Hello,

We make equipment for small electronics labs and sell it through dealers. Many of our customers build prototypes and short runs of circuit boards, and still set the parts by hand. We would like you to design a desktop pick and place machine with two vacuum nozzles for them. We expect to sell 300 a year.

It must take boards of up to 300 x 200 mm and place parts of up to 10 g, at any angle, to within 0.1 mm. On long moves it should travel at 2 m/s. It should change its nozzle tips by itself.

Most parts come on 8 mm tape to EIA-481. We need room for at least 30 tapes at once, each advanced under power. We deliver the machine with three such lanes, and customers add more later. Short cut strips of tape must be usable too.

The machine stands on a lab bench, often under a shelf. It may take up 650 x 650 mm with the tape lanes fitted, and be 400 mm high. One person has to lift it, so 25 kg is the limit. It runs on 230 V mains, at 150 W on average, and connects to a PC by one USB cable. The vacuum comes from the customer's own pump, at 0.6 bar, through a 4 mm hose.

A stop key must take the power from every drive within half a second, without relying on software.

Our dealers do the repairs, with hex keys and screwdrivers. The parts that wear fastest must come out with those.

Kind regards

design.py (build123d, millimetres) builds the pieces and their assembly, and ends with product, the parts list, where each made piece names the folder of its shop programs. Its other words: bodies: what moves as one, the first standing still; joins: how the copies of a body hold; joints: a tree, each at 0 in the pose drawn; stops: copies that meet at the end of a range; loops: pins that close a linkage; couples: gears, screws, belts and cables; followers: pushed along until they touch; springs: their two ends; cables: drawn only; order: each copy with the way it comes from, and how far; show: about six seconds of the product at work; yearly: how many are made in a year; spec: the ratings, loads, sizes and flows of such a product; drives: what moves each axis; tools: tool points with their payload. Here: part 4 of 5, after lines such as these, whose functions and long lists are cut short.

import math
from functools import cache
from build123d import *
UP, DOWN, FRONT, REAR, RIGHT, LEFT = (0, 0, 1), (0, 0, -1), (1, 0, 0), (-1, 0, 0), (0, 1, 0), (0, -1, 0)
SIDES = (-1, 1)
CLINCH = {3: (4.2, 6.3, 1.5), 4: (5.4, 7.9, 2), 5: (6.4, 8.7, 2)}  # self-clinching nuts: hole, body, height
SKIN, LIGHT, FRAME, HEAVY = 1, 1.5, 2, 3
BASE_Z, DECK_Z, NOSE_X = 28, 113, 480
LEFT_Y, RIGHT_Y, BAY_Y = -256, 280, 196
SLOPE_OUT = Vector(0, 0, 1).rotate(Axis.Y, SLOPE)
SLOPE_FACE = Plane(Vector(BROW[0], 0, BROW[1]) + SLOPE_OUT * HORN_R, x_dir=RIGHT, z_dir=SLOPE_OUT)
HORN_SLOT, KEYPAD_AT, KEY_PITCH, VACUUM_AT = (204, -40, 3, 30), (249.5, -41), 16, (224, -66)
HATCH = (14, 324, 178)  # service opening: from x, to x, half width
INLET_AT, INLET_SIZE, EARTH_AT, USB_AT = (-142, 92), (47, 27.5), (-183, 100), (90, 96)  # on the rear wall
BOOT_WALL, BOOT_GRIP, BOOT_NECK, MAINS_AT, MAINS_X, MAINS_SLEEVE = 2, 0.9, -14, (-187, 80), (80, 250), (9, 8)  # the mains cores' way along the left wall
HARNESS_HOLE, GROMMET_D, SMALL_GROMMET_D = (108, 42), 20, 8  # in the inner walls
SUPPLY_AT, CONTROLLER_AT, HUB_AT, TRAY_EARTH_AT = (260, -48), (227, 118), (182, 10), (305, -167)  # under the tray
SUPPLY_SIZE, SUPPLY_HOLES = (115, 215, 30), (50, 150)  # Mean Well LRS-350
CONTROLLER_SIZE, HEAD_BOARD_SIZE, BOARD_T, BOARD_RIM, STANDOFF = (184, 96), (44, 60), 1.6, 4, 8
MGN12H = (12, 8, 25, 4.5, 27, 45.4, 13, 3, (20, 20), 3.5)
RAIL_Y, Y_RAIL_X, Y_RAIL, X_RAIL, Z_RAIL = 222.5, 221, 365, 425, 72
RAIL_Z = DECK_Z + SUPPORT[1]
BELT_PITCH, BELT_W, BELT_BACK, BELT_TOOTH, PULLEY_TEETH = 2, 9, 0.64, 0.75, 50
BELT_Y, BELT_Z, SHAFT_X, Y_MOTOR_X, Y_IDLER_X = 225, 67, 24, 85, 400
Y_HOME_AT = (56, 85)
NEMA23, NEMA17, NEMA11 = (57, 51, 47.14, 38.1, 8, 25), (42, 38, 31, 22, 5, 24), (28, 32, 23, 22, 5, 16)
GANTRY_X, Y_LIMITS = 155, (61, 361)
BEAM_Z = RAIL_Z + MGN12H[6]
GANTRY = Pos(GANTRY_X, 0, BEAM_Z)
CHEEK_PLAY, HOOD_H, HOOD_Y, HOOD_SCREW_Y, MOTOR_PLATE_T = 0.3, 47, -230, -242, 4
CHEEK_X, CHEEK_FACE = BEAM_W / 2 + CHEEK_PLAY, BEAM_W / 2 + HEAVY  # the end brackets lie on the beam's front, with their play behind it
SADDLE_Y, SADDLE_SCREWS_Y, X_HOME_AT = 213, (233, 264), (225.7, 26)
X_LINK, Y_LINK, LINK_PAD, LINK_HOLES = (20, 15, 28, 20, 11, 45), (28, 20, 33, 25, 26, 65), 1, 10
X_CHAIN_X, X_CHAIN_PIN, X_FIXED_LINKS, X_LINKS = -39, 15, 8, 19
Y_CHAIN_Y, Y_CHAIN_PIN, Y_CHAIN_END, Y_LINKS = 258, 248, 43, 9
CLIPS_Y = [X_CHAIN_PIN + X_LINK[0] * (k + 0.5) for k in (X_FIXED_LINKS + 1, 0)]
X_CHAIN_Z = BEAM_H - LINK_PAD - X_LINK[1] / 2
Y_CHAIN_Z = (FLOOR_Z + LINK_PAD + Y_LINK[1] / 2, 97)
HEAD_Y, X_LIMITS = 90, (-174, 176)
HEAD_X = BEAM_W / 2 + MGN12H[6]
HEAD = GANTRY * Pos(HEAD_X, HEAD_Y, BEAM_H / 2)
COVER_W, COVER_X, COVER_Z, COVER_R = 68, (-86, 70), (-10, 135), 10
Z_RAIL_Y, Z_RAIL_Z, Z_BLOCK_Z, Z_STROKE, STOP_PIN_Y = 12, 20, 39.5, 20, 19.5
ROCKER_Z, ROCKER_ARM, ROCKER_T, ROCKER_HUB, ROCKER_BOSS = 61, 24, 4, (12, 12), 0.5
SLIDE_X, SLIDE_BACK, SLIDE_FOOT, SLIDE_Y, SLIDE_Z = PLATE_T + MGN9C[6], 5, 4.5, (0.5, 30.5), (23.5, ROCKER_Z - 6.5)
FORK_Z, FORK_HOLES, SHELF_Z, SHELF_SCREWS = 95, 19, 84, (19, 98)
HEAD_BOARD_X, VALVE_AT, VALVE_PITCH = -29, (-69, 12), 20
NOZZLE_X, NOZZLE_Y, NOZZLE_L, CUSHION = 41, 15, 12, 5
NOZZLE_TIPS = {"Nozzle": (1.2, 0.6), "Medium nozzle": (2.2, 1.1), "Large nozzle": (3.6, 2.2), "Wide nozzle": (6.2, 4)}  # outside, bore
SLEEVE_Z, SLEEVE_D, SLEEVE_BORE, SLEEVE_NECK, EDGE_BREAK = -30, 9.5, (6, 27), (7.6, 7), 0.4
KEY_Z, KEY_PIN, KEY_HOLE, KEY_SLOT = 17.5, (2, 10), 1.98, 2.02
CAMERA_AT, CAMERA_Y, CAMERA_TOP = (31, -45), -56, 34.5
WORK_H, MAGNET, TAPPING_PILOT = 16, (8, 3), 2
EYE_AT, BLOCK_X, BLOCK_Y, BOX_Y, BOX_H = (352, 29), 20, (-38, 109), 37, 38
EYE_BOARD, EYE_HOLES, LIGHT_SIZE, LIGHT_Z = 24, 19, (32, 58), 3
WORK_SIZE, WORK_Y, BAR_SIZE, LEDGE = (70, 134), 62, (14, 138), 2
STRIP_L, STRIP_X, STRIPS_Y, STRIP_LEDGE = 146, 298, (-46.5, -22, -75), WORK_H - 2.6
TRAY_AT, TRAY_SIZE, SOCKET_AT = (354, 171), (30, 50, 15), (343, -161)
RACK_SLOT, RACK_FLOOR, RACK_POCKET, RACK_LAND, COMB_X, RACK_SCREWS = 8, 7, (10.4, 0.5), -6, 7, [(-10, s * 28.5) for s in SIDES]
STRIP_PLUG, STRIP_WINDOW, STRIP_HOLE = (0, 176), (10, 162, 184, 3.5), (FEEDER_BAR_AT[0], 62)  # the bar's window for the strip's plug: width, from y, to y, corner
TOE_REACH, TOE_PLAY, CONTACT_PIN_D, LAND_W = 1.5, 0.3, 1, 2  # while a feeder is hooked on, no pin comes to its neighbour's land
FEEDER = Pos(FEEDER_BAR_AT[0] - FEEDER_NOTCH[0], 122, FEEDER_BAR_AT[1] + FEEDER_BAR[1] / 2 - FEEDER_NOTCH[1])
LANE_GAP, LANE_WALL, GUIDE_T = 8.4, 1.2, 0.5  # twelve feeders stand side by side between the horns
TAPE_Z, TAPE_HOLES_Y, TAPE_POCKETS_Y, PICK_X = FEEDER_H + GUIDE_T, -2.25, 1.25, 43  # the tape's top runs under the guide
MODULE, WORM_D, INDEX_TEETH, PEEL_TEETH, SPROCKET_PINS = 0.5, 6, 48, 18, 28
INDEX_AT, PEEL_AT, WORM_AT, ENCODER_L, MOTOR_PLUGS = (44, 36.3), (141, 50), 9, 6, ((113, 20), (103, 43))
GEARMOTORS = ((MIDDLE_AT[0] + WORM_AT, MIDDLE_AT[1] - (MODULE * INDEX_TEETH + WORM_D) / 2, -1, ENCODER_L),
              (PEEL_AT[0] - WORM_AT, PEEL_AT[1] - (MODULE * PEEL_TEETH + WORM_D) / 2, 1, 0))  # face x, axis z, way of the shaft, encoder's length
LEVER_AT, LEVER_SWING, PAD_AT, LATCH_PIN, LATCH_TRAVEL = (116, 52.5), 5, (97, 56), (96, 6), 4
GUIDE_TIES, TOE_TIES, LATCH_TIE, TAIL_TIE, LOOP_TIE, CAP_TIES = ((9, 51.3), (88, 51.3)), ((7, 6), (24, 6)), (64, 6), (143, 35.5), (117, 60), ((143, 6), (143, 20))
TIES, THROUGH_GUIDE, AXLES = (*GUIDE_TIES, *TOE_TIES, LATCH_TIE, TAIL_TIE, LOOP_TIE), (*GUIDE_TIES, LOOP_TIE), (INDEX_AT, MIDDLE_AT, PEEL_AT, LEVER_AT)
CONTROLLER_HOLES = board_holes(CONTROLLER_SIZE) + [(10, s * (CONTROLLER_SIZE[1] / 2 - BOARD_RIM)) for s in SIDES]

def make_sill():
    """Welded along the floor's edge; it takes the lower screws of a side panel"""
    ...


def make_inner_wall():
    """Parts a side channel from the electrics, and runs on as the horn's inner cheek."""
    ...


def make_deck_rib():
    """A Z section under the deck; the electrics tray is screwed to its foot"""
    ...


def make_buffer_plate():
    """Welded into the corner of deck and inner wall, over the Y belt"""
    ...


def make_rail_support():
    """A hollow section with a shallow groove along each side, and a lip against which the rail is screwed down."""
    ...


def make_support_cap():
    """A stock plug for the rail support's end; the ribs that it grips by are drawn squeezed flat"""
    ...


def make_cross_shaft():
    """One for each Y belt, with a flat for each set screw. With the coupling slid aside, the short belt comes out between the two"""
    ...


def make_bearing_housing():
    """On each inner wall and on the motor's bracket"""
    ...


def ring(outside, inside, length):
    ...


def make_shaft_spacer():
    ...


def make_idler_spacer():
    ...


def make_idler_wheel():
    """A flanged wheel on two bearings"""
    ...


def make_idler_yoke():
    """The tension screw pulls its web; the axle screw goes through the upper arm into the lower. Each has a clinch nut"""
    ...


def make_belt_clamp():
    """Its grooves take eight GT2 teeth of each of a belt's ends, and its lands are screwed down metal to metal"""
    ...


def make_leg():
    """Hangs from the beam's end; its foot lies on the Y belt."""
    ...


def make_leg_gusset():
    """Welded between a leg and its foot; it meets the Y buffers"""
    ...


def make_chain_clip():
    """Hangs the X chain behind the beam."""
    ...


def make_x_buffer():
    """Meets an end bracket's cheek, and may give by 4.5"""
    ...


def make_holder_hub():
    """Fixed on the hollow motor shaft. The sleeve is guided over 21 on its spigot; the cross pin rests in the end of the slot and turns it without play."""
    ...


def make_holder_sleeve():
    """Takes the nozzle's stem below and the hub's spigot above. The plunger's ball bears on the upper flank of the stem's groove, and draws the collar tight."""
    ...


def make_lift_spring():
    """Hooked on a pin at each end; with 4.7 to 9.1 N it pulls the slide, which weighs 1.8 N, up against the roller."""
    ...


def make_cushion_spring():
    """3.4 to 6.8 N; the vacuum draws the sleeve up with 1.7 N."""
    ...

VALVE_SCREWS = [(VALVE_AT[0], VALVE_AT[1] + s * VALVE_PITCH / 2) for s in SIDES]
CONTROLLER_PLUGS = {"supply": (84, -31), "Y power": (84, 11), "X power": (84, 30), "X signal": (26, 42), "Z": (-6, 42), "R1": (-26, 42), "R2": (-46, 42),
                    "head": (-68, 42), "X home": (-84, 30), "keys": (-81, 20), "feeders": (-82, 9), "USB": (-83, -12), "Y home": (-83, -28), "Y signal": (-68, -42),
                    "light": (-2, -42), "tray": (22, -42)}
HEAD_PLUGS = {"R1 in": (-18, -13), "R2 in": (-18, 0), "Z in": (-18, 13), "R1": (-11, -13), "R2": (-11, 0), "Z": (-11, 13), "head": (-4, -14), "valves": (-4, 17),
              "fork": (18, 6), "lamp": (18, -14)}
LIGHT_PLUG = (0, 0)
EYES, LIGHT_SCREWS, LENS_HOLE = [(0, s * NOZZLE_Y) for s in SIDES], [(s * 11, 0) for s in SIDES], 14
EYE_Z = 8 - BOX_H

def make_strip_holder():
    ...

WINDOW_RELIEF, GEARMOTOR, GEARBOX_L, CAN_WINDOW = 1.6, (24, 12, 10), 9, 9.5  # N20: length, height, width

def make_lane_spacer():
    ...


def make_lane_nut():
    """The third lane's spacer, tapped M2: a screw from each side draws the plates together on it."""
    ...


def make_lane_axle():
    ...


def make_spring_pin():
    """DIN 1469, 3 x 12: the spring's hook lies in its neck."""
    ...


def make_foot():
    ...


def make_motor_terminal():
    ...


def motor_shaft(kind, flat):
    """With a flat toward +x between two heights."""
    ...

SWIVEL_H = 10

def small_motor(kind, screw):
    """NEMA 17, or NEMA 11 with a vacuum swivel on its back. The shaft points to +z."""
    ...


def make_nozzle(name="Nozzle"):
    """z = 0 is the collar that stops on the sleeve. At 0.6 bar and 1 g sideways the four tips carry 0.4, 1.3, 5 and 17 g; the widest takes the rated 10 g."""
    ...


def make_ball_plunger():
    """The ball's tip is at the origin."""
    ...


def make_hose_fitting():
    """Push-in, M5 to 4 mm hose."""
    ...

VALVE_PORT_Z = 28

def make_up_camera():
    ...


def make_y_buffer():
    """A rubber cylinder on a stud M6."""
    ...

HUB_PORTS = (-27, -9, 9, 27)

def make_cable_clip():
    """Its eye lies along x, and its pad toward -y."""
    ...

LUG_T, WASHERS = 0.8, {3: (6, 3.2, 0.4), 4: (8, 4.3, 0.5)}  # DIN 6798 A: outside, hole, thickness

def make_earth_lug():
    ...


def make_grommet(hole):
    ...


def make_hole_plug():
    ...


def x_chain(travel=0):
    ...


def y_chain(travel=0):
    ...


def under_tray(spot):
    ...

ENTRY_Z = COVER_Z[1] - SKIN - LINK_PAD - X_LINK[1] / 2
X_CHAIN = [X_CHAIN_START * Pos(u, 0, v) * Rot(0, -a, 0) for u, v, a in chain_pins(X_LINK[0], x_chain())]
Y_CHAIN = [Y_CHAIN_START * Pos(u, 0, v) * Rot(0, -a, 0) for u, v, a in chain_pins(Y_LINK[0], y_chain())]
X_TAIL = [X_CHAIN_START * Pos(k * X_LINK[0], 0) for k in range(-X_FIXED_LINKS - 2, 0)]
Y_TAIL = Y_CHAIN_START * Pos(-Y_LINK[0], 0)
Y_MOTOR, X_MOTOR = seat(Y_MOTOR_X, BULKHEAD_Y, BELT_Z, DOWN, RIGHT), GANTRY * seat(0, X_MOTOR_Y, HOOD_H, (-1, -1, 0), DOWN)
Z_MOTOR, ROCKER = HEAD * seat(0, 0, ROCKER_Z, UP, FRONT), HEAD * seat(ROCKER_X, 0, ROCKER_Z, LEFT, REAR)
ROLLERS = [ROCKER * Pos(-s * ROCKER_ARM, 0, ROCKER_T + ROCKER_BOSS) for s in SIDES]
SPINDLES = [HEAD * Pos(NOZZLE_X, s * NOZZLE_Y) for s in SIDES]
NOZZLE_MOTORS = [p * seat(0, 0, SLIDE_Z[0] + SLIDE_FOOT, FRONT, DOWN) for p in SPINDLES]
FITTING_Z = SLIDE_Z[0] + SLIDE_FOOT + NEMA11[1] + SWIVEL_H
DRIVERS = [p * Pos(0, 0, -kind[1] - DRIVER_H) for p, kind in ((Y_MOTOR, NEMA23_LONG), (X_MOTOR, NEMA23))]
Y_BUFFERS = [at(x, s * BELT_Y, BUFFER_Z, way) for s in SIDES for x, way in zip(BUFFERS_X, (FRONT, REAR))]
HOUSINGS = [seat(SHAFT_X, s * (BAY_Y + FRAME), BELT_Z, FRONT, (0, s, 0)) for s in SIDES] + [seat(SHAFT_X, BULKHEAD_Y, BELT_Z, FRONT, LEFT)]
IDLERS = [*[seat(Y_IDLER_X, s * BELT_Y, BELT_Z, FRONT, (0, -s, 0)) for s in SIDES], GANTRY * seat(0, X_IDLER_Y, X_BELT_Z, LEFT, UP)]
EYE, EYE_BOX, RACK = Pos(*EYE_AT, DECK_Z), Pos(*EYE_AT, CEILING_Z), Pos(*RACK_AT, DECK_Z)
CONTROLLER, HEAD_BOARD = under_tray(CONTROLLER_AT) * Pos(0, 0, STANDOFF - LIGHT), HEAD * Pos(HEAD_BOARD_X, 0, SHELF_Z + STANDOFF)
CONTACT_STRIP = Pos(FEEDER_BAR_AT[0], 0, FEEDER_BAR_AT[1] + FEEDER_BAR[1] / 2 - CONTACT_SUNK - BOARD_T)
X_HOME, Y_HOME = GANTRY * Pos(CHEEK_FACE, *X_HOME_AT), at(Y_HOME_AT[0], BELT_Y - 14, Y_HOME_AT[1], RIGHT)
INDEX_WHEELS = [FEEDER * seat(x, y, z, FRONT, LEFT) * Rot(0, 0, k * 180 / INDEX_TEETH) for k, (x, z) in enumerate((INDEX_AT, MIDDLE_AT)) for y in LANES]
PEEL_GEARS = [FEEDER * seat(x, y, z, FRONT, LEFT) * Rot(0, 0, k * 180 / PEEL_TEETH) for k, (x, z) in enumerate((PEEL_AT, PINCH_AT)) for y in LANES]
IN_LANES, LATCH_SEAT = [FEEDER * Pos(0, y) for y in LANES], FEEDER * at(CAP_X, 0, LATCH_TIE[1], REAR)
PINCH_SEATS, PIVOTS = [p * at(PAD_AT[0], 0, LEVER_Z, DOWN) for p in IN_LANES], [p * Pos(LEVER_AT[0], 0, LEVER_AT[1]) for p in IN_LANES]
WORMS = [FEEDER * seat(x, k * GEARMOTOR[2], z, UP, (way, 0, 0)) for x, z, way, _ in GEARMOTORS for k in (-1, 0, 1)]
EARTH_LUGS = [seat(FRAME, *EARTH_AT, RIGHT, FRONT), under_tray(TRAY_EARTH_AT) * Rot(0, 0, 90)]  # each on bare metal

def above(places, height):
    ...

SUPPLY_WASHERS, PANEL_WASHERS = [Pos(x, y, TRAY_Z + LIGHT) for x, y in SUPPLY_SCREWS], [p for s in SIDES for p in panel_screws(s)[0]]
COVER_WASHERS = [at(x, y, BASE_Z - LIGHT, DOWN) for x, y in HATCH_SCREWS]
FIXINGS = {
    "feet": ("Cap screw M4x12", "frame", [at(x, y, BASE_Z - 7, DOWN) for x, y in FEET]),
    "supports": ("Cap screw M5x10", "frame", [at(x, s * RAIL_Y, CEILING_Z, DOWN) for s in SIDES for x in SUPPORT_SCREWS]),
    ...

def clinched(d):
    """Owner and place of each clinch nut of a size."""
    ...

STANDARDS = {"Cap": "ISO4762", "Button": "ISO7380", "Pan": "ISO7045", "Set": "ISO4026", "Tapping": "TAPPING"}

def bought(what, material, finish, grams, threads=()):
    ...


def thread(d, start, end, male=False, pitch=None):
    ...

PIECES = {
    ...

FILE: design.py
    **{f"Clinch nut M{d}": {"bought": f"CLINCH M{d}"} for d in CLINCH},
    "Standoff": {"bought": "STANDOFF M3x8"},
    "Earth stud": {"bought": "STUD M4x12"},
    "Bracket stud": {"bought": "STUD M4x10"},
    "Nut M4": {"bought": "ISO4032 M4"},
    "Nut M8": {"bought": "ISO4035 M8x1"},
    "Plate pin": {"bought": "ISO2338 3x12"},
    "Pinch pin": {"bought": "ISO2338 2x8"},
    "Holder pin": {"bought": "ISO2338 2x10"},
    "Support pin": {"bought": "ISO2338 4x10"},
    "Spring pin": bought("grooved pin with neck DIN 1469, 3 x 12", "steel", "steel", 0.6),
    **{f"Toothed washer M{d}": bought(f"toothed lock washer DIN 6798 A {WASHERS[d][1]}", "spring steel", "zinc steel", grams) for d, grams in ((3, 0.05), (4, 0.1))},
    **{name: {"bought": f"{STANDARDS[name.split()[0]]} {name.split()[-1]}"} for name, body, places in FIXINGS.values() if name.split()[0] in STANDARDS},
    **{f"Wafer screw M2x{n}": bought(f"wafer head screw M2 x {n}", "steel", "blackened steel", n / 40, [thread(2, (0, 0, 0), (0, 0, -n), True)]) for n in (4, 25)},
    "Cap screw M5x12": {"bought": "ISO4762 M5x12", "finish": "stainless steel"},
    "Wafer tapping screw 2x8": bought("wafer head screw for plastics 2 x 8", "steel", "blackened steel", 0.2, [thread(2, (0, 0, 0), (0, 0, -8), True, -0.8)]),
}


# ---------------------------------------------------------------- bodies and joints

def copies(piece, *numbers):
    return [f"{piece}-{n}" for n in numbers]


def first(piece, count):
    return copies(piece, *range(1, count + 1))


def numbered(n, *pieces):
    return [f"{piece}-{n}" for piece in pieces]


def screw_names(use):
    uses = list(FIXINGS)
    piece, body, places = FIXINGS[use]
    before = sum(len(FIXINGS[other][2]) for other in uses[:uses.index(use)] if FIXINGS[other][0] == piece)
    return copies(piece, *range(before + 1, before + len(places) + 1))


def nuts_of(owner):
    """Name and place of each clinch nut in a copy."""
    return {f"Clinch nut M{d}-{n}": place for d in CLINCH for n, (name, place) in enumerate(clinched(d), 1) if name == owner}


def point(place, x=0, y=0, z=0):
    return [round(v, 3) for v in (place * Pos(x, y, z)).position]


def direction(place, x=0, y=0, z=1):
    return [round(v, 4) + 0 for v in (place * Pos(x, y, z)).position - place.position]


def hinge(name, on, place, axis, **more):
    return {"name": name, "type": "hinge", "on": on, "moves": name, "at": point(place), "axis": axis, **more}


def slider(name, on, moves, place, axis, limits):
    return {"name": name, "type": "slide", "on": on, "moves": moves, "at": point(place), "axis": axis, "range": limits}


def chain_hinges(name, on, places, turns, swing):
    """A link swings inward, and has a degree of play the other way."""
    return [hinge(f"{name} {k + 1}", f"{name} {k}" if k else on, p, direction(p, 0, -1, 0), range=[round(-turn - 1, 1), round(swing - turn, 1)], limp=True)
            for k, (p, turn) in enumerate(zip(places[:-1], turns))]


PAIR, THREE = (1, 2), (1, 2, 3)
SLIDES, IDLER_BRACKETS = {1: "Left slide-1", 2: "Right slide-1"}, {1: "Left idler bracket-1", 2: "Right idler bracket-1"}
PLATE_PINS = first("Plate pin", 4) + copies("Spring pin", 3, 4)
SPARE_NOZZLES = numbered(1, *list(NOZZLE_TIPS)[1:])
TRAY_STANDOFFS, HEAD_STANDOFFS = first("Standoff", len(CONTROLLER_HOLES)), first("Standoff", len(CONTROLLER_HOLES) + 4)[-4:]
LOCK_WASHERS = {n: first("Toothed washer M3", len(PANEL_WASHERS) + 4 * n)[-4:] for n in PAIR}
X_LINK_NAMES = first("X chain link", X_FIXED_LINKS + X_LINKS)
X_TAIL_NAMES = ["X chain anchor-1", *X_LINK_NAMES[:X_FIXED_LINKS], "X chain anchor-2"]
Y_RANGE, X_RANGE = [x - GANTRY_X for x in Y_LIMITS], [y - HEAD_Y for y in X_LIMITS]
DEGREES_PER_MM = 360 / (PULLEY_TEETH * BELT_PITCH)


def lane_spacers(n):
    return first("Lane spacer", n * len(TIES))[-len(TIES):] if n < 3 else first("Lane nut", len(TIES))


def rocker_angle(stroke):
    return round(math.degrees(math.asin(stroke / ROCKER_ARM)), 1)


BODIES = {
    "frame": ["Deck-1"],
    "gantry": [*numbered(1, "Beam", "Idler housing", "Idler plate", "Motor saddle", "Motor plate", "X rail", "X belt", "Tow bracket", "X home switch"),
               *first("Y block", 2), *first("Leg", 2), *first("Leg gusset", 2), *first("Belt clamp", 2), *first("Chain clip", 2), *first("Slot nut M3", 9), *first("Slot nut M4", 11),
               "Main motor-1", *first("Motor terminal", 2), "Idler yoke-3", *nuts_of("Idler yoke-3"), *copies("Idler spacer", 5, 6), *copies("Idler bearing inner", 5, 6),
               *X_TAIL_NAMES, "Y chain anchor-2"],
    "head": [*numbered(1, "X block", "Head plate", "Belt anchor", "Head shelf", "Head cover", "Head lid", "Camera bracket", "Down camera", "Z motor", "Optical fork", "Valve pair", "Head board"),
             "Belt clamp-3", "Home striker-1", *first("X buffer", 2), *first("Z rail", 2), *PLATE_PINS, *first("Lift spring", 2), *HEAD_STANDOFFS, "X chain anchor-3"],
    "home lever": ["X home lever-1"],
    "rocker": ["Rocker-1", "Z motor shaft-1", *first("Roller inner", 2)],
    **{f"roller {n}": [f"Roller outer-{n}"] for n in PAIR},
    **{f"slide {n}": [SLIDES[n], *LOCK_WASHERS[n], *numbered(n, "Z block", "Spring pin", "Nozzle motor", "Hose fitting")] for n in PAIR},
    **{f"spindle {n}": numbered(n, "Nozzle motor shaft", "Holder hub", "Holder seal", "Cushion spring") for n in PAIR},
    **{f"nozzle {n}": numbered(n, "Holder sleeve", "Holder pin", "Ball plunger", "Nozzle") for n in PAIR},  # at the rack the nozzle pulls out of its detent
    "cross shaft": [*first("Cross shaft", 2), "Coupling-1", *first("Pulley", 3), *first("Shaft spacer", 2), *first("Shaft bearing inner", 3)],
    "Y rotor": ["Y motor shaft-1", "Motor pulley-1"],
    "X rotor": ["Main motor shaft-1", "Pulley-4"],
    **{f"idler {n}": [f"Idler wheel-{n}", *copies("Idler bearing outer", 2 * n - 1, 2 * n)] for n in THREE},
    **{f"index {n}": numbered(n, "Index wheel", "Sprocket") for n in THREE},
    **{f"{name} {n}": [f"{piece}-{n + k}"] for name, piece, k in (("middle", "Index wheel", 3), ("peel", "Peel gear", 0), ("pinch", "Pinch gear", 0)) for n in THREE},
    **{f"pinch lever {n}": numbered(n, "Pinch lever", "Pinch pin") for n in THREE},
    "feeder latch": ["Feeder latch-1"],
    **{f"{piece.lower()} {n}": [f"{piece}-{n}"] for piece in ("Index worm", "Peel worm") for n in THREE},
    **{f"X link {n}": [name] for n, name in enumerate(X_LINK_NAMES[X_FIXED_LINKS:], 1)},
    **{f"Y link {n}": [name] for n, name in enumerate(first("Y chain link", Y_LINKS), 1)},
}
for fixing, (_, carrier, _) in FIXINGS.items():
    BODIES[carrier] += screw_names(fixing)

FEEDER_TRAINS = (("index worm", WORMS, FRONT), ("middle", INDEX_WHEELS[3:], RIGHT), ("index", INDEX_WHEELS, RIGHT), ("peel worm", WORMS[3:], FRONT), ("peel", PEEL_GEARS, RIGHT))
JOINTS = [
    slider("Y", "frame", "gantry", Pos(GANTRY_X, -RAIL_Y, RAIL_Z + MGN12H[1]), FRONT, Y_RANGE),
    slider("X", "gantry", "head", HEAD, RIGHT, X_RANGE),
    hinge("Z", "head", Z_MOTOR, FRONT, moves="rocker", range=[-rocker_angle(Z_STROKE), rocker_angle(Z_STROKE)]),
    *[slider(f"Z{n}", "head", f"slide {n}", HEAD * Pos(SLIDE_X, s * Z_RAIL_Y, Z_BLOCK_Z), UP, [-Z_STROKE, 0]) for n, s in zip(PAIR, SIDES)],
    *[hinge(f"R{n}", f"slide {n}", p, UP, moves=f"spindle {n}", range=[-180, 180]) for n, p in zip(PAIR, NOZZLE_MOTORS)],
    *[slider(f"cushion {n}", f"spindle {n}", f"nozzle {n}", p, UP, [0, CUSHION]) for n, p in zip(PAIR, above(SPINDLES, SLEEVE_Z + KEY_Z))],
    *[hinge(f"roller {n}", "rocker", p, FRONT) for n, p in zip(PAIR, ROLLERS)],
    hinge("cross shaft", "frame", HOUSINGS[0], RIGHT),
    hinge("Y rotor", "frame", Y_MOTOR, RIGHT),
    hinge("X rotor", "gantry", X_MOTOR, UP),
    *[hinge(f"idler {n}", "frame", p, RIGHT) for n, p in zip(PAIR, IDLERS)],
    hinge("idler 3", "gantry", IDLERS[2], UP),
    hinge("home lever", "gantry", X_HOME * Pos(3.2, -7.6, -6.85), REAR, range=[0, 17.5]),  # the switch's own spring returns it
    *[hinge(f"{name} {n}", "frame", p, axis) for name, places, axis in FEEDER_TRAINS for n, p in zip(THREE, places)],
    *[hinge(f"pinch lever {n}", "frame", p, LEFT, range=[0, LEVER_SWING]) for n, p in zip(THREE, PIVOTS)],
    *[hinge(f"pinch {n}", f"pinch lever {n}", p, RIGHT) for n, p in zip(THREE, PEEL_GEARS[3:])],
    slider("feeder latch", "frame", "feeder latch", FEEDER * Pos(LATCH_TIE[0], 0, LATCH_TIE[1]), FRONT, [0, LATCH_TRAVEL]),
    *chain_hinges("X link", "gantry", X_CHAIN, x_chain(), X_LINK[5]),
    *chain_hinges("Y link", "frame", Y_CHAIN, y_chain(), Y_LINK[5]),
]

COUPLES = [
    {"follows": "cross shaft", "drive": "Y", "ratio": DEGREES_PER_MM, "between": ["Pulley-1", "Belt clamp-1"], "belt": "Y belt-1"},
    {"follows": "Y rotor", "drive": "cross shaft", "between": ["Motor pulley-1", "Pulley-3"], "belt": "Motor belt-1"},
    *[{"follows": f"idler {n}", "drive": "cross shaft", "between": numbered(n, "Idler wheel", "Pulley"), "belt": f"Y belt-{n}"} for n in PAIR],
    {"follows": "X rotor", "drive": "X", "ratio": DEGREES_PER_MM, "between": ["Pulley-4", "Belt clamp-3"], "belt": "X belt-1"},
    {"follows": "idler 3", "drive": "X rotor", "between": ["Idler wheel-3", "Pulley-4"], "belt": "X belt-1"},
    *[{"follows": f"middle {n}", "drive": f"index worm {n}", "ratio": 1 / INDEX_TEETH, "between": [f"Index wheel-{n + 3}", f"Index worm-{n}"]} for n in THREE],
    *[{"follows": f"index {n}", "drive": f"middle {n}", "ratio": -1, "between": copies("Index wheel", n, n + 3)} for n in THREE],
    *[{"follows": f"peel {n}", "drive": f"peel worm {n}", "ratio": 1 / PEEL_TEETH, "between": numbered(n, "Peel gear", "Peel worm")} for n in THREE],
    *[{"follows": f"pinch {n}", "drive": f"peel {n}", "ratio": -1, "between": numbered(n, "Pinch gear", "Peel gear")} for n in THREE],
]

MAGNET_OWNERS = ["Board bar-1"] * 2 + copies("Strip holder", 1, 1, 2, 2) + ["Wide strip holder-1"] * 2 + ["Reject tray-1"]
JOINS = [
    # TIG stitch welds; the ribs are spot welded
    *[[name, "Deck-1", "weld"] for name in (*first("Deck rib", 2), *first("Inner wall", 2), *first("Buffer plate", 4), *numbered(1, "Rear wall", "Apron"))],
    *[[f"Buffer plate-{2 * n - k}", f"Inner wall-{n}", "weld"] for n in PAIR for k in (0, 1)], *[[*numbered(n, "Leg gusset", "Leg"), "weld"] for n in PAIR],
    *[[name, f"Inner wall-{n}", "weld"] for n, shell in zip(PAIR, ("Left horn-1", "Right horn-1")) for name in (shell, "Floor-1", "Rear wall-1", "Apron-1")],
    *[[shell, name, "weld"] for shell in ("Left horn-1", "Right horn-1") for name in ("Deck-1", "Floor-1")],
    *[[name, "Floor-1", "weld"] for name in ("Rear wall-1", *first("Sill", 2))],
    ["Motor plate-1", "Motor saddle-1", "weld"], ["Head lid-1", "Head cover-1", "weld"],
    # Nuts, studs and standoffs are clinched: the sheet flows into a groove in their shanks
    *[[f"Clinch nut M{d}-{n}", owner, "press"] for d in CLINCH for n, (owner, place) in enumerate(clinched(d), 1)],
    ["Earth stud-1", "Rear wall-1", "press"], ["Earth stud-2", "Electrics tray-1", "press"], *[[name, "Deck-1", "press"] for name in first("Bracket stud", 4)],
    *[[name, owner, "press"] for owner, names in (("Electrics tray-1", TRAY_STANDOFFS), ("Head shelf-1", HEAD_STANDOFFS)) for name in names],
    *[[f"Support cap-{n + k}", f"Rail support-{n}", "press"] for n in PAIR for k in (0, 2)],
    *[[name, "Rail support-1", "press"] for name in first("Support pin", 2)], ["Inlet boot-1", "Mains inlet-1", "press"],
    *[join for name in first("Cable clip", 2) for join in ([name, "Inner wall-1", "glue"], ["Mains sleeve-1", name, "clamp"])],
    *[[*numbered(n, "Shaft bearing outer", "Bearing housing"), "press"] for n in THREE],
    *[[f"Idler bearing outer-{2 * n - k}", f"Idler wheel-{n}", "press"] for n in THREE for k in (0, 1)],
    *[[name, "Head plate-1", "press"] for name in PLATE_PINS],
    *[[f"Spring pin-{n}", SLIDES[n], "press"] for n in PAIR],
    *[[*numbered(n, "Holder pin", "Holder sleeve"), "press"] for n in PAIR],
    *[[*numbered(n, "Sprocket", "Index wheel"), "press"] for n in THREE],
    *[[f"Shaft bearing inner-{n}", f"Cross shaft-{k}", "press"] for n, k in zip(THREE, (1, 2, 1))],  # a push fit on the h6 shaft
    ["Mains inlet-1", "Rear wall-1", "snap"], ["Hole plug-1", "Left horn-1", "snap"], ["Hole plug-2", "Right horn-1", "snap"],
    ["Edge grommet-1", "Harness duct-1", "glue"], ["Keypad-1", "Right horn-1", "glue"],
    ["Contact strip-1", "Feeder bar-1", "glue"], ["Tray socket-1", "Deck-1", "glue"], ["Cover glass-1", "Camera block-1", "glue"],
    *[[name, "Belt anchor-1", "glue"] for name in first("X buffer", 2)],
    *[join for name, owner in zip(first("Magnet", 9), MAGNET_OWNERS) for join in ([name, owner, "glue"], [name, "Deck-1", "magnet"])],
    *[[name, "Nozzle rack-1", "rests"] for name in SPARE_NOZZLES],
    *[["Work board-1", name, "rests"] for name in ("Camera block-1", "Board bar-1")],
    *[[*numbered(n, "Contact block", "Feeder board"), "solder"] for n in THREE],
    *[[f"Film loop-{n}", lane_spacers(n)[-1], "clamp"] for n in THREE],
    *[[a, b, "linked"] for a, b in zip(X_TAIL_NAMES[1:-2], X_TAIL_NAMES[2:])],  # pins in eyes, held straight between two clips
]


# ---------------------------------------------------------------- order of assembly

def put(names, way=UP, travel=40):
    return {"put": [names] if isinstance(names, str) else names, "from": way, "travel": travel}


def lead(names, *moves):
    return {"put": [names] if isinstance(names, str) else names, "path": moves}


def group(name, start, *steps):
    return {"group": name, "steps": [{"put": put(start)["put"]}, *steps]}


def with_nuts(owner):
    """The steps that press a copy's clinch nuts in."""
    return [put(name, direction(place), 3) for name, place in nuts_of(owner).items()]


def drive_in(*uses):
    """A step for each way in which the screws of these fixings are driven."""
    steps = []
    for use in uses:
        ways = {}
        for name, place in zip(screw_names(use), FIXINGS[use][2]):
            ways.setdefault(tuple(direction(place)), []).append(name)
        steps += [put(names, way, float(FIXINGS[use][0].split("x")[-1]) + 6) for way, names in ways.items()]
    return steps


def from_the_sides(use, room):
    """Screws that are brought in through the open side channels."""
    return [lead(name, (room, 0, 0), (0, side * 70, 0)) for name, side in zip(screw_names(use), SIDES)]


def idler_group(n):
    """The bearings go into the wheel, and the wheel with its spacers into the yoke."""
    axle, mouth = direction(IDLERS[n - 1]), direction(IDLERS[n - 1], -1, 0, 0)
    wheel = group(f"wheel {n}", f"Idler wheel-{n}", *[put(numbered(k, "Idler bearing outer", "Idler bearing inner"), axle, 20) for k in (2 * n - 1, 2 * n)],
                  put(f"Idler spacer-{2 * n}", axle, 10), put(f"Idler spacer-{2 * n - 1}", [-v for v in axle], 10))
    return group(f"idler {n}", f"Idler yoke-{n}", *with_nuts(f"Idler yoke-{n}"), wheel, put(f"@wheel {n}", mouth, 30))


def y_idler_steps(n, side):
    out = (0, side, 0)
    return [group(f"Y idler {n}", IDLER_BRACKETS[n], *with_nuts(IDLER_BRACKETS[n]), idler_group(n), put(f"@idler {n}", out), *drive_in(f"axle {n}")), put(f"@Y idler {n}", out, 80)]


def housing_steps(n):
    out = direction(HOUSINGS[n - 1])
    return [group(f"housing {n}", f"Bearing housing-{n}", put(numbered(n, "Shaft bearing outer", "Shaft bearing inner"), out, 10)),
            put(f"@housing {n}", out, 60), put(screw_names("housings")[4 * n - 4:4 * n], out, 60)]


def clinch_and_put(owner, way, travel=40):
    return [group(owner, owner, *with_nuts(owner)), put(f"@{owner}", way, travel)]


def spindle_steps(n):
    return [group(f"spindle {n}", f"Holder hub-{n}", put(f"Cushion spring-{n}", DOWN, 25), put(f"Holder seal-{n}", DOWN, 5), put(f"Holder sleeve-{n}", DOWN, 15),
                  put(f"Holder pin-{n}", FRONT, 12), put(f"Nozzle-{n}", DOWN, 15), put(f"Ball plunger-{n}", FRONT, 8)),
            lead(f"@spindle {n}", (0, 0, -12), (60, 0, 0)), *drive_in(f"holder hub {n}")]


def slide_steps(n):
    """Slide, block and nozzle motor are screwed together on the bench, and run onto the rail from below."""
    return [group(f"slide {n}", SLIDES[n], put(f"Spring pin-{n}", REAR, 10), put(f"Z block-{n}", REAR), put(LOCK_WASHERS[n], FRONT), *drive_in(f"slide {n}"),
                  put(numbered(n, "Nozzle motor", "Nozzle motor shaft"), UP, 20), *drive_in(f"nozzle motor {n}"), put(f"Hose fitting-{n}", UP, 10)),
            lead(f"@slide {n}", (0, 0, -72), (40, 0, 0))]


def lane_steps(n):
    """The board lies flat. Spacers and axles are stood in its holes, the lane's parts are dropped over them, and the next plate shuts them in."""
    return [put(lane_spacers(n) + first("Lane axle", n * len(AXLES))[-len(AXLES):] + [f"Lane axle-{3 * len(AXLES) + 1}"] * (n == 2), RIGHT),
            *[put(numbered(n, f"{train} motor", f"{train} worm"), RIGHT) for train in ("Index", "Peel")],
            group(f"sprocket {n}", f"Index wheel-{n}", put(f"Sprocket-{n}", LEFT)), put(f"@sprocket {n}", RIGHT), put([f"Index wheel-{n + 3}", f"Peel gear-{n}"], RIGHT),
            group(f"bed {n}", f"Tape bed-{n}", put(f"Tape leaf-{n}")), put(f"@bed {n}", RIGHT),
            group(f"roof {n}", f"Tape roof-{n}", put(f"Pinch spring-{n}")), put(f"@roof {n}", RIGHT),
            group(f"lever {n}", f"Pinch lever-{n}", put(f"Pinch gear-{n}"), put(f"Pinch pin-{n}", LEFT)), put(f"@lever {n}", RIGHT), *drive_in(f"pad {n}"),
            put(numbered(n, "Tape chute", "Film loop") + ["Feeder latch-1"] * (n == 2), RIGHT),
            *([group(f"board {n + 1}", f"Feeder board-{n + 1}", put(f"Contact block-{n + 1}", RIGHT, 10)), put(f"@board {n + 1}", RIGHT)] if n < 3 else [put("Lane plate-1", RIGHT)])]


def magnet_steps(owner):
    return [group(owner, owner, put([name for name, other in zip(first("Magnet", 9), MAGNET_OWNERS) if other == owner], DOWN, 8)), put(f"@{owner}", UP, 10)]


ORDER = [
    # The welded frame
    {"put": ["Deck-1"]}, *with_nuts("Deck-1"), put(first("Bracket stud", 4), UP, 12),
    *[step for name in first("Deck rib", 2) + first("Inner wall", 2) for step in clinch_and_put(name, DOWN)], put(first("Buffer plate", 4), DOWN), put("Apron-1", DOWN, 100),
    group("rear wall", "Rear wall-1", put("Earth stud-1", REAR, 15)), put("@rear wall", REAR), put(["Left horn-1", "Right horn-1"], FRONT, 80),
    group("floor", "Floor-1", *with_nuts("Floor-1"), put(first("Sill", 2))), put("@floor", DOWN),
    put(first("Foot", 4), DOWN), *drive_in("feet"), group("duct", "Harness duct-1", *with_nuts("Harness duct-1"), put("Edge grommet-1", RIGHT, 6)),
    lead("@duct", (0, 0, 10), (0, 70, 0)), *drive_in("duct"),
    *[lead(f"Y buffer-{n}", direction(p, z=10), (0, p.position.Y / 3, 0)) for n, p in enumerate(Y_BUFFERS, 1)],
    # The feeder is hooked on its bar with the latch pulled back
    group("feeder", "Feeder board-1", put("Contact block-1", RIGHT, 10), *lane_steps(1), *lane_steps(2), *lane_steps(3),
          put("Tape guide-1"), put("Latch spring-1", FRONT), put("Feeder cap-1", FRONT), *drive_in("feeder left", "feeder right", "feeder cap"),
          group("feeder bar", "Feeder bar-1", put("Contact strip-1")), lead("@feeder bar", (TOE_REACH + TOE_PLAY / 2, 0, -TOE_PLAY / 2), (0, 0, -20)) | {"aside": {"Feeder latch-1": (LATCH_TRAVEL, 0, 0)}}),
    put("@feeder"), *drive_in("feeder bar"),
    # Y guides and drive
    group("datum support", "Rail support-1", put(first("Support pin", 2), DOWN, 10)), put("@datum support"), put("Rail support-2"),
    *drive_in("supports"), put(copies("Support cap", 1, 2), REAR), put(copies("Support cap", 3, 4), FRONT),
    put(first("Y rail", 2)), *drive_in("Y rails"), put(first("Y block", 2), REAR, 150),
    *housing_steps(1), *housing_steps(2),
    group("Y drive", "Y motor bracket-1", *with_nuts("Y motor bracket-1"), *housing_steps(3), put(["Y motor-1", "Y motor shaft-1", *first("Y motor terminal", 2)], LEFT),
          *drive_in("Y motor"), put("Motor pulley-1", RIGHT, 25), *drive_in("Y pulley")),
    lead("@Y drive", (0, 0, -9), (4, 0, 0), (0, 0, -4), (8, 0, 0), (0, 0, -80)), put(first("Nut M4", 4), DOWN, 90),
    # The left shaft goes in while a sleeve can back the inner rings; pulley and coupling then slide onto its free end
    put("Cross shaft-1", LEFT, 260), *[lead(name, (0, travel, 0), (10, 0, 0), (0, 0, -70)) for name, travel in (("Pulley-3", 40), ("Coupling-1", 15))],
    put("Cross shaft-2", RIGHT, 260),
    *[put(name, (0, s, 0), 60) for n, s in zip(PAIR, SIDES) for name in numbered(n, "Shaft spacer", "Pulley")],
    *drive_in("shaft pulleys", "coupling"),
    *[step for n, s in zip(PAIR, SIDES) for step in y_idler_steps(n, s)], *drive_in("idler brackets"),
    {"put": ["Motor belt-1", *first("Y belt", 2)], "in_place": "wound"}, *from_the_sides("Y tension", 13),  # the endless belt goes in before the coupling is shut
    # Electrics in the base
    *[lead(name, (14, 0, 0), (40, 25, 0), (0, 0, -100)) for name in ("Earth lug-1", "Toothed washer M4-1", "Nut M4-5")],
    put("Y home sensor-1", LEFT, 20), put("Nut M8-1", RIGHT, 16), put("Nut M8-2", LEFT, 18), put("Grommet-1", RIGHT, 10), put(["Grommet-2", "Small grommet-1"], LEFT, 10),
    group("mains way", "Mains sleeve-1", put("Cable clip-1", REAR), put("Cable clip-2", FRONT)), lead("@mains way", (0, 25, 0), (0, 0, -70)),
    put(["Mains inlet-1", "USB socket-1"], REAR), put("Panel nut-1", FRONT, 30), put("Inlet boot-1", FRONT, 12),
    put(["Vacuum inlet-1", *first("Hole plug", 2)], SLOPE_OUT, 15), put("Union nut-1", -SLOPE_OUT, 13), put(numbered(1, "Keypad", "Stop key", "Pause key", "Start key"), SLOPE_OUT, 10),
    group("camera box", "Camera box-1", put(first("Up camera", 2)), *drive_in("up cameras")), put("@camera box", FRONT, 45),
    group("camera block", "Camera block-1", put("Light board-1", DOWN, 10), *drive_in("light board")), put("@camera block"), *drive_in("camera block"), put("Cover glass-1"),
    put("Tray socket-1"), put("Nozzle rack-1"), put("Rack comb-1"), *drive_in("rack"), lead(SPARE_NOZZLES, (0, 0, RACK_POCKET[1] + 0.2), (25, 0, 0)),
    group("tray", "Electrics tray-1", put([*TRAY_STANDOFFS, "Earth stud-2"], UP, 14), *[put(name, DOWN) for name in ("Earth lug-2", "Toothed washer M4-2", "Nut M4-6")],
          put(numbered(1, "Power supply", "USB hub", "Controller"), DOWN), put(copies("Toothed washer M4", 3, 4, 5, 6), UP, 10), *drive_in("supply", "hub", "controller")),
    put("@tray", DOWN, 70), *drive_in("tray"),
    # The gantry
    group("beam", "Beam-1", put(first("Slot nut M3", 9) + first("Slot nut M4", 11), RIGHT, 540), put("X rail-1", FRONT), *drive_in("X rail"), put("X block-1", RIGHT, 150)),
    put("@beam"), *drive_in("beam"),
    *[step for n, s in zip(PAIR, SIDES) for step in (group(f"leg {n}", f"Leg-{n}", put(f"Leg gusset-{n}", FRONT)), put(f"@leg {n}", (0, s, 0), 80))], *drive_in("legs"),
    *[lead(f"Belt clamp-{n}", (0, 0, -3), (0, s * 70, 0)) for n, s in zip(PAIR, SIDES)], *drive_in("Y clamps"),
    put("Idler plate-1"), *drive_in("idler plate"), idler_group(3), put("@idler 3"), put("Idler housing-1", LEFT, 50),
    group("saddle", "Motor saddle-1", put("Motor plate-1")), put("@saddle", RIGHT, 80), *drive_in("beam ends", "beam front", "axle 3"),
    group("X motor", ["Main motor-1", "Main motor shaft-1", *first("Motor terminal", 2)], put("Pulley-4", DOWN), *drive_in("X pulley")), put("@X motor"),
    *drive_in("X motor"), {"put": ["X belt-1"], "in_place": "wound"}, *drive_in("X tension"),
    put(numbered(1, "X home switch", "X home lever"), FRONT), *drive_in("X home"),
    # The head
    group("plate", "Head plate-1", put(copies("Plate pin", 1, 3) + copies("Spring pin", 3, 4), FRONT, 10), put("Belt anchor-1", REAR), *drive_in("anchor"),
          put("Home striker-1", RIGHT), put("X buffer-1", LEFT), put("X buffer-2", RIGHT)),
    put("@plate", FRONT), *drive_in("head plate"), lead("Belt clamp-3", (-3, 0, 0), (0, 0, 40)), *drive_in("X clamp"), put(numbered(1, "Z motor", "Z motor shaft"), REAR), *drive_in("Z motor"),
    put(first("Z rail", 2), FRONT), *drive_in("Z rails"),
    group("rocker", "Rocker-1", *[put(numbered(n, "Roller outer", "Roller inner"), REAR, 10) for n in PAIR], *drive_in("rollers")), put("@rocker", FRONT), *drive_in("rocker"),
    *slide_steps(1), *slide_steps(2), put(copies("Plate pin", 2, 4), FRONT, 15), put("Lift spring-1", LEFT, 15), put("Lift spring-2", RIGHT, 15),
    *spindle_steps(1), *spindle_steps(2), put("Optical fork-1"), *drive_in("fork"),
    group("shelf", "Head shelf-1", put(HEAD_STANDOFFS, DOWN, 12)), put("@shelf", REAR), *drive_in("shelf"),
    put("Valve pair-1"), *drive_in("valves"), put("Head board-1"), *drive_in("head board"),
    group("eye", "Camera bracket-1", put("Down camera-1", DOWN), *drive_in("down camera")), put("@eye", LEFT), *drive_in("camera bracket"),
    # Chains, covers and fittings. Each chain comes snapped together and is laid in as one
    *[{"put": [name], "in_place": "threaded"} for name in ("Y chain anchor-1", *first("Y chain link", Y_LINKS), "Y chain anchor-2")],
    put("Tow bracket-1", RIGHT), *drive_in("tow bracket", "Y chain foot", "Y chain end"), put(first("Chain clip", 2), REAR, 50), *drive_in("clips"),
    *[{"put": [name], "in_place": "threaded"} for name in (*X_TAIL_NAMES, *X_LINK_NAMES[X_FIXED_LINKS:], "X chain anchor-3")], *drive_in("X chain"),
    group("cover", "Head cover-1", put("Head lid-1")), put("@cover", FRONT, 160), *drive_in("head cover", "X chain end"),
    # With all cables plugged in through the service opening, the base is shut
    put("Bottom cover-1", DOWN, 20), put(copies("Toothed washer M3", *range(17, 17 + len(COVER_WASHERS))), DOWN, 10), *drive_in("bottom cover"),
    *clinch_and_put("Left panel-1", LEFT), *clinch_and_put("Right panel-1", RIGHT),
    put(first("Toothed washer M3", 4), LEFT), put(copies("Toothed washer M3", 5, 6, 7, 8), RIGHT), *drive_in("panels", "panel tabs"),
    *[step for owner in dict.fromkeys(MAGNET_OWNERS) for step in magnet_steps(owner)], put("Work board-1", UP, 10),
]


# ---------------------------------------------------------------- cables and hoses

def way(body, frame, radius, *corners):
    """A cable's way along straight runs on one body, with each corner rounded."""
    spots = [(frame * Pos(*c)).position for c in corners]
    runs = [b - a for a, b in zip(spots, spots[1:])]
    cuts = [0, *(radius * math.tan(math.radians(a.get_angle(b) / 2)) for a, b in zip(runs, runs[1:])), 0]
    through = []
    for spot, run, before, after in zip(spots, runs, cuts, cuts[1:]):
        marks = (before, run.length - after) if before + after < run.length - 1 else (run.length * before / (before + after),)
        through += [[body, point(Pos(spot + run.normalized() * s)), point(Pos(run.normalized()))] for s in marks]
    return through

def cable(d, colour, *ways):
    return {"d": d, "finish": f"{colour} plastic", "through": [spot for part in ways for spot in part]}


def in_base(d, colour, *corners):
    return cable(d, colour, way("frame", Pos(), 3.5 * d, *corners))


def in_head(d, colour, *corners):
    return cable(d, colour, way("head", HEAD, 3.5 * d, *corners))


def plug(name, height, x=0, y=0):
    """Down from a plug of the controller."""
    u, v, w = point(CONTROLLER, *CONTROLLER_PLUGS[name], BOARD_T)
    return (u + x, v + y, w), (u + x, v + y, height)


def head_plug(name, height, pole=0):
    """Up from a plug of the head board."""
    x, y = HEAD_PLUGS[name]
    return (HEAD_BOARD_X + x, y + pole, SHELF_Z + STANDOFF + BOARD_T), (HEAD_BOARD_X + x, y + pole, height)


def terminal_of_supply(k, height):
    x, y, z = point(under_tray(SUPPLY_AT), 9.5 * k, 8 - SUPPLY_SIZE[1] / 2, 17)
    return (x, y, z), (x, y, height)


def from_inlet(y, z):
    """Out through the boot's neck."""
    return [(x, INLET_AT[0] + BOOT_NECK + y, INLET_AT[1] + z) for x in (26, 53)]


def through_sleeve(y, z):
    return [(x + s * 8, MAINS_AT[0] + y, MAINS_AT[1] + z) for x, s in zip(MAINS_X, SIDES)]


def mains_core(colour, y, k, height):
    terminal, below = terminal_of_supply(k, height)
    return in_base(2.4, colour, *from_inlet(y, -0.9), *through_sleeve(y, -0.9), (below[0], MAINS_AT[0] + 8, height), below, terminal)


def from_lug(n, wire, reach):
    """Each earth lug is crimped on two wires."""
    return [point(EARTH_LUGS[n - 1], 0, 1.3 * wire - 9, z) for z in (3.5, reach)]


def port_of_hub(k, height):
    x, y, z = point(under_tray(HUB_AT), 0, HUB_PORTS[k], 21)
    return (x, y, z), (x, y, height)


def through_grommet(x, z, y):
    return [(HARNESS_HOLE[0] + x, v, HARNESS_HOLE[1] + z) for v in (BAY_Y - 16, y)]


def through_links(bodies, places, pitch, lane):
    return [[body, point(p, pitch / 2, *lane), direction(p, 1, 0, 0)] for body, p in zip(bodies, places)]


def y_chain_way(lane):
    return through_links(["frame", *(f"Y link {n + 1}" for n in range(Y_LINKS)), "gantry"], [Y_TAIL, *Y_CHAIN], Y_LINK[0], lane)


def to_gantry(d, start, hole, lane):
    """From the controller through the right grommet, the duct under the belt, and the Y chain."""
    y, z = Y_CHAIN_Y + lane[0], Y_CHAIN_Z[0] + lane[1]
    return way("frame", Pos(), 3.5 * d, *start, *through_grommet(*hole, y), (Y_CHAIN_PIN - 50, y, z), (Y_CHAIN_PIN - 32, y, z)) + y_chain_way(lane)


def up_the_leg(d, lane, x, *corners):
    y, z = Y_CHAIN_Y + lane[0], Y_CHAIN_Z[1] - lane[1] - BEAM_Z
    return way("gantry", GANTRY, 3.5 * d, (8, y, z), (x, y, z), *corners)


def to_head(d, y_lane, lane, links=X_LINKS + 1):
    """From the Y chain up behind the beam, and through the X chain."""
    x, z = X_CHAIN_X + lane[0], X_CHAIN_Z + lane[1]
    bodies = ["gantry", "gantry", *(f"X link {n + 1}" for n in range(X_LINKS)), "head"]
    return (up_the_leg(d, y_lane, x, (x, Y_CHAIN_Y + y_lane[0], z), (x, CLIPS_Y[0] + 20, z))
            + through_links(bodies, [X_TAIL[0], X_TAIL[-1], *X_CHAIN[:links]], X_LINK[0], lane))


def into_head(d, lane, y, *corners):
    x, z = X_CHAIN_X - HEAD_X + lane[0], ENTRY_Z - lane[1]
    return way("head", HEAD, 3.3 * d, (x, 16 - COVER_W / 2, z), (x, y, z), *corners)


def head_cable(colour, name, socket, hole, y_lane, lane):
    foot, top = head_plug(socket, ENTRY_Z + 2)
    turn = top[1] if top[1] >= 0 else 4
    return cable(2.6, colour, to_gantry(2.6, plug(name, HARNESS_HOLE[1] + hole[1]), hole, y_lane), to_head(2.6, y_lane, lane),
                 into_head(2.6, lane, turn, *[(top[0], turn, top[2] - 8)] * (top[1] < 0), (*top[:2], top[2] - 14 * (top[1] < 0)), foot))


def x_motor_cable(d, name, hole, lane, pole):
    ends = [point(GANTRY.inverse() * DRIVERS[1], pole, v, 1.5) for v in (46, 28)]
    return cable(d, "black", to_gantry(d, plug(name, HARNESS_HOLE[1] + hole[1]), hole, lane), up_the_leg(d, lane, -32 - pole / 2, (*ends[0][:2], HOOD_H + 20), *ends))


def switch_wire(colour, s):
    """The signal (-1) goes to the middle terminal, NO, and ground (1) to COM, at the lever's hinge."""
    y, z, x = X_HOME_AT[0] + 6.4, X_HOME_AT[1] - 4 - 4 * s, CHEEK_FACE + 3.2
    return cable(1.3, colour, to_gantry(1.3, plug("X home", HARNESS_HOLE[1] + 2.5, s), (1.5 + 0.7 * s, 2.5), (-4.5, 2 * s)),
                 up_the_leg(4, (-4.5, 2 * s), -12, (-12, 262, -45), (x + 2, 276 - s, -22), (x + 2, y + 22 - s, z), (x, y, z)))


def down_to_slide(n, x, y, z):
    return [[f"slide {n}", point(SPINDLES[n - 1], x, y, z + h), DOWN] for h in (12, 0)]


def on_slope(spot, depth):
    return point(SLOPE_FACE.location, *spot, -depth)


COILS = (("red", -2), ("blue", 2))  # a twisted pair for each
PORT_X, PORT_Z = VALVE_AT[0] + 8, SHELF_Z + LIGHT + VALVE_PORT_Z
HOSE_LANE, RISER_X, KEYPAD_TAIL, EARTH = (8, 3), HATCH[1] + 2, (KEYPAD_AT[0], KEYPAD_AT[1] - 23), "#8fb31d"

# Supply rails
#   230 V, 4 A: inlet (switch and fuse in the live core), through boot and sleeve, to the supply; earth to the frame's stud, the tray's stud and the supply
#   48 V, 7.3 A: supply to the controller. The motor rail runs through both poles of a relay and a soft-start MOSFET, which the green key latches;
#     a chopper burns the braking energy in 16.5 ohms, and holds the rail under 53 V
#   24 V, 3 A: from the motor rail by the controller's buck converter
#   5 V, 0.5 A and 3.3 V, 0.2 A: from the unswitched 48 V; 5 V for the hub and cameras comes from the PC, and for the camera lamp from the head board's converter
# Stop: a current runs out and back through both pads of the red key. A press, a broken core, a loose plug or the processor ends it; the axes are
#   braked by their motors within 0.15 s, and after 0.25 s MOSFET and relay each cut every drive, without the processor
# Loads and inputs
#   Y and X motors, 2.6 A each at 48 V, with their own drivers and encoders: plugs "Y power", "Y signal", "X power", "X signal"
#   Z motor, 1 A, and nozzle motors R1, R2, 0.6 A, at 24 V: an A4988 each, plugs "Z", "R1", "R2", through both chains and the head board
#   valves, 0.1 A each, and camera lamp: a MOSFET each on the controller; with the optical fork by plug "head" and the head board
#   home switches: plugs "X home", "Y home"; keypad: "keys"; ring lights: "light"; tray socket: "tray"
#   feeders, 24 V and RS-485: plug "feeders" to the contact strip; each lane's board switches its two gearmotors and counts the index motor's pulses;
#     each motor's leads, two or five cores, are drawn as one
#   three cameras and the controller: USB to the hub, and on to the socket in the rear wall
CABLES = [
    mains_core("brown", -1.4, -4, 44), mains_core("blue", 1.4, -3, 49),
    in_base(2.4, EARTH, *from_inlet(0, 1.5), *from_lug(1, 1, 51)[::-1]),
    in_base(2.4, EARTH, *from_lug(1, -1, 34), *through_sleeve(0, 1.5), (276, MAINS_AT[0] + 4, 62), *from_lug(2, 1, 28)[::-1]),
    in_base(2.4, EARTH, *from_lug(2, -1, 34), *terminal_of_supply(-2, 55)[::-1]),
    *[in_base(2.8, colour, *terminal_of_supply(2 - s, 40), *plug("supply", 40, 2.5, 2.5 * s)[::-1]) for colour, s in (("red", -1), ("black", 1))],
    *[in_base(d, "black", *plug(name, 46), (Y_MOTOR_X + reach, -60, 46), *[point(DRIVERS[0], pole, -v, 1.5) for v in (reach, 28)])
      for d, name, pole, reach in ((4.5, "Y power", -7, 54), (4, "Y signal", 4, 66))],
    in_base(3, "black", *plug("Y home", 52), (110, 110, 52), (Y_HOME_AT[0], 150, Y_HOME_AT[1]), point(Y_HOME, z=-30)),
    in_base(3, "black", *plug("USB", 50), *port_of_hub(2, 50)[::-1]),
    in_base(3.5, "black", (16, *USB_AT), (50, *USB_AT), *[point(under_tray(HUB_AT), x, 0, 11) for x in (65, 15)]),
    *[in_base(3, "black", *port_of_hub(k, 53), (300, EYE_AT[1] + y, 53), (RISER_X, EYE_AT[1] + y, 53), *[point(EYE_BOX, u, y, EYE_Z + 4) for u in (RISER_X - EYE_AT[0], -EYE_BOARD / 2)])
      for k, (x, y) in enumerate(EYES)],
    in_base(2, "red", *plug("light", 55), (RISER_X, EYE_AT[1], 55), (RISER_X, EYE_AT[1], DECK_Z - 18), point(EYE, *LIGHT_PLUG, -18), point(EYE, *LIGHT_PLUG, LIGHT_Z)),
    in_base(2.4, "red", *plug("tray", 56), (RISER_X + 5, -60, 56), (*SOCKET_AT, 70), (*SOCKET_AT, DECK_Z - 8)),
    in_base(2.6, "grey", *plug("keys", 48), *through_grommet(-1.6, 6.3, 208), (150, 208, 48), (260, 208, 38), (440, 208, 38), on_slope(KEYPAD_TAIL, 14), on_slope(KEYPAD_TAIL, 0)),
    in_base(3, "black", *plug("feeders", 48), *through_grommet(1.6, 6.3, 207), (Y_IDLER_X, 209, 48), (STRIP_HOLE[0], 209, STRIP_HOLE[1]),
            (STRIP_HOLE[0], STRIP_PLUG[1], STRIP_HOLE[1]), point(CONTACT_STRIP, *STRIP_PLUG)),
    x_motor_cable(4.5, "X power", (5.5, -2), (-9, -3), -7),
    x_motor_cable(4, "X signal", (5.5, 2.5), (-9, 3), 4),
    switch_wire("red", -1), switch_wire("black", 1),
    head_cable("#2f55c8", "Z", "Z in", (1.7, -2), (-1, -3), (-7, -3)),
    head_cable("#d9a520", "R2", "R2 in", (-1.1, -2), (2.3, -3), (-2.5, -3)),
    head_cable("#2a9d8f", "R1", "R1 in", (-3.9, -2), (5.6, -3), (2.5, -3)),
    head_cable("#b23a3a", "head", "head", (-6.7, -2), (8.9, -3), (7, -3)),
    cable(2.6, "black", to_gantry(2.6, port_of_hub(3, 44), (-1.5, 2.5), (2, 3)), to_head(2.6, (2, 3), (6, 2.5), X_LINKS - 1),
          [[f"X link {X_LINKS}", point(X_CHAIN[-2], 1, 6, 10), direction(X_CHAIN[-2], 0.2, 0, 1)]],
          way("head", HEAD, 60, (-60, -48, 100), (-48, -44, 70), (-24, -40, 50)), way("head", HEAD, 8, (-14, -38, 41), (-4, -38, 29), (5, -38, 29), (CAMERA_AT[0] - 18, -42, 29))),
    cable(4, "#dfe6ea", way("frame", Pos(), 14, on_slope(VACUUM_AT, 8), on_slope(VACUUM_AT, 30), (380, 234, 36), (Y_CHAIN_PIN - 60, 234, 36),
                            *[point(Y_TAIL, x, *HOSE_LANE) for x in (-32, -4)]),
          y_chain_way(HOSE_LANE), to_head(4, HOSE_LANE, (0, 1.5)),
          into_head(4, (0, 1.5), -6, (-59, 1, 124), (-35, -16, 123), (-22, -9, 120), (-22, VALVE_AT[1], PORT_Z), (PORT_X, VALVE_AT[1], PORT_Z))),
    *[cable(4, "#dfe6ea", way("head", HEAD, 30, (PORT_X, y, PORT_Z), (-30, y, PORT_Z), (6, s * NOZZLE_Y, 122), (14, s * NOZZLE_Y, 124)), down_to_slide(n, 0, 0, FITTING_Z + 5))
      for n, s, (x, y) in zip(PAIR, SIDES, VALVE_SCREWS)],
    *[cable(1.8, colour, way("head", HEAD, 8, *head_plug(f"R{n}", 129, k), (20, s * 8 + k, 129)), down_to_slide(n, NEMA11[0] / 2 + 2, k, FITTING_Z - SWIVEL_H - 1))
      for n, s in zip(PAIR, SIDES) for colour, k in COILS],
    *[in_head(1.3, colour, *head_plug("Z", 106 - k, k), (k - 34, 31.8, 106 - k), (k - 34, 31.8, ROCKER_Z), (k - 34, NEMA17[0] / 2 + 4, ROCKER_Z)) for colour, k in COILS],
    *[in_head(1.3, colour, *head_plug("valves", 102, k), (VALVE_AT[0] + 10, y, 102)) for (colour, k), (x, y) in zip(COILS, VALVE_SCREWS)],
    in_head(1.3, "grey", *head_plug("fork", 112), (14, 0, 112), (14, 0, FORK_Z + 3.5)),
    in_head(1.3, "red", *head_plug("lamp", 106), (-18, -31.8, 106), (-18, -31.8, 30), (0, -36, 30), (CAMERA_AT[0] - 18, -39, 30)),
    *[cable(1, "red", way("frame", p, 3.2, (x - heading * (GEARMOTOR[0] + back), 2.5, v), (u, 2.5, v), (u, -LANE_GAP / 2, v)))
      for (x, z, heading, back), (u, v) in zip(GEARMOTORS, MOTOR_PLUGS) for p in IN_LANES],
]


# ---------------------------------------------------------------- at work

def travel(start, end, seconds):
    count, steps = math.ceil(math.dist(start, end) / 12), []
    for k in range(1, count + 1):
        y, x = (round(a + (b - a) * (1 - math.cos(math.pi * k / count)) / 2, 1) for a, b in zip(start, end))
        move = {"Y": y, "X": x}
        for name, turns, rest, free in (("Y link", y_chain(y), y_chain(), (4, Y_LINKS)), ("X link", x_chain(x), x_chain(), (10, X_LINKS - 1))):
            move |= {f"{name} {n}": round(a - b, 2) for n, (a, b) in enumerate(zip(turns[:-1], rest), 1) if n not in free}
        steps.append({"move": move, "seconds": round(seconds / count, 3), "steady": True})
    return steps


def dip(side, height):
    """One nozzle goes down to a part whose top lies so high above the work, and comes back."""
    stroke = point(SPINDLES[0], z=SLEEVE_Z - NOZZLE_L)[2] - DECK_Z - WORK_H - height
    return [{"move": {"Z": -side * rocker_angle(stroke)}, "seconds": 0.25}, {"move": {"Z": 0}, "seconds": 0.25}]


def over(x, y, side):
    """The (Y, X) at which a nozzle stands over a spot of the bed."""
    return x - GANTRY_X - HEAD_X - NOZZLE_X, y - HEAD_Y - side * NOZZLE_Y


AT_FEEDER, AT_STRIP = over(*point(FEEDER, PICK_X, TAPE_POCKETS_Y)[:2], 1), over(STRIP_X, STRIPS_Y[0] - 6, -1)
AT_CAMERAS, AT_WORK = over(*EYE_AT, 0), over(300, WORK_Y + 20, 0)
SHOW = [
    {"move": {**{f"index worm {n}": 360 * INDEX_TEETH / SPROCKET_PINS for n in THREE}, **{f"peel worm {n}": 60 * PEEL_TEETH for n in THREE}}, "seconds": 0.2},
    *travel((0, 0), AT_FEEDER, 0.8), *dip(1, 0), *travel(AT_FEEDER, AT_STRIP, 0.8), *dip(-1, -1.6), *travel(AT_STRIP, AT_CAMERAS, 0.5),
    {"move": {"R1": 180, "R2": -90}, "seconds": 0.5},
    *travel(AT_CAMERAS, AT_WORK, 0.4), *dip(-1, 0.5), *dip(1, 0.5), *travel(AT_WORK, (0, 0), 0.4),
    {"move": {"R1": 0, "R2": 0}, "seconds": 0.4},
]

if __name__ == "__main__":
    inner_wall, rib, support, support_cap, foot, sill = make_inner_wall(), make_deck_rib(), make_rail_support(), make_support_cap(), make_foot(), make_sill()
    housing, shaft_spacer, idler_spacer, wheel, yoke = make_bearing_housing(), make_shaft_spacer(), make_idler_spacer(), make_idler_wheel(), make_idler_yoke()
    terminal, cross_shaft, cable_clip = make_motor_terminal(), make_cross_shaft(), make_cable_clip()
    buffer_plate, gusset, y_buffer, x_buffer = make_buffer_plate(), make_leg_gusset(), make_y_buffer(), make_x_buffer()
    leg, clamp, clip, grommet, hole_plug = make_leg(), make_belt_clamp(), make_chain_clip(), make_grommet(GROMMET_D), make_hole_plug()
    nozzle_motor, nozzle_shaft, hub, sleeve, nozzle = small_motor(NEMA11, 2.5), motor_shaft(NEMA11, (7, 13)), make_holder_hub(), make_holder_sleeve(), make_nozzle()
    plunger, fitting, seal, standoff, earth_lug = make_ball_plunger(), make_hose_fitting(), Torus(2.5, 0.5), ring(CLINCH[3][0], 3, STANDOFF), make_earth_lug()
    small_washer, large_washer = (ring(*sizes) for sizes in WASHERS.values())
    lift_spring, cushion_spring, spring_pin = make_lift_spring(), make_cushion_spring(), make_spring_pin()
    up_camera, strip_holder, lane_spacer, lane_nut, lane_axle = make_up_camera(), make_strip_holder(), make_lane_spacer(), make_lane_nut(), make_lane_axle()
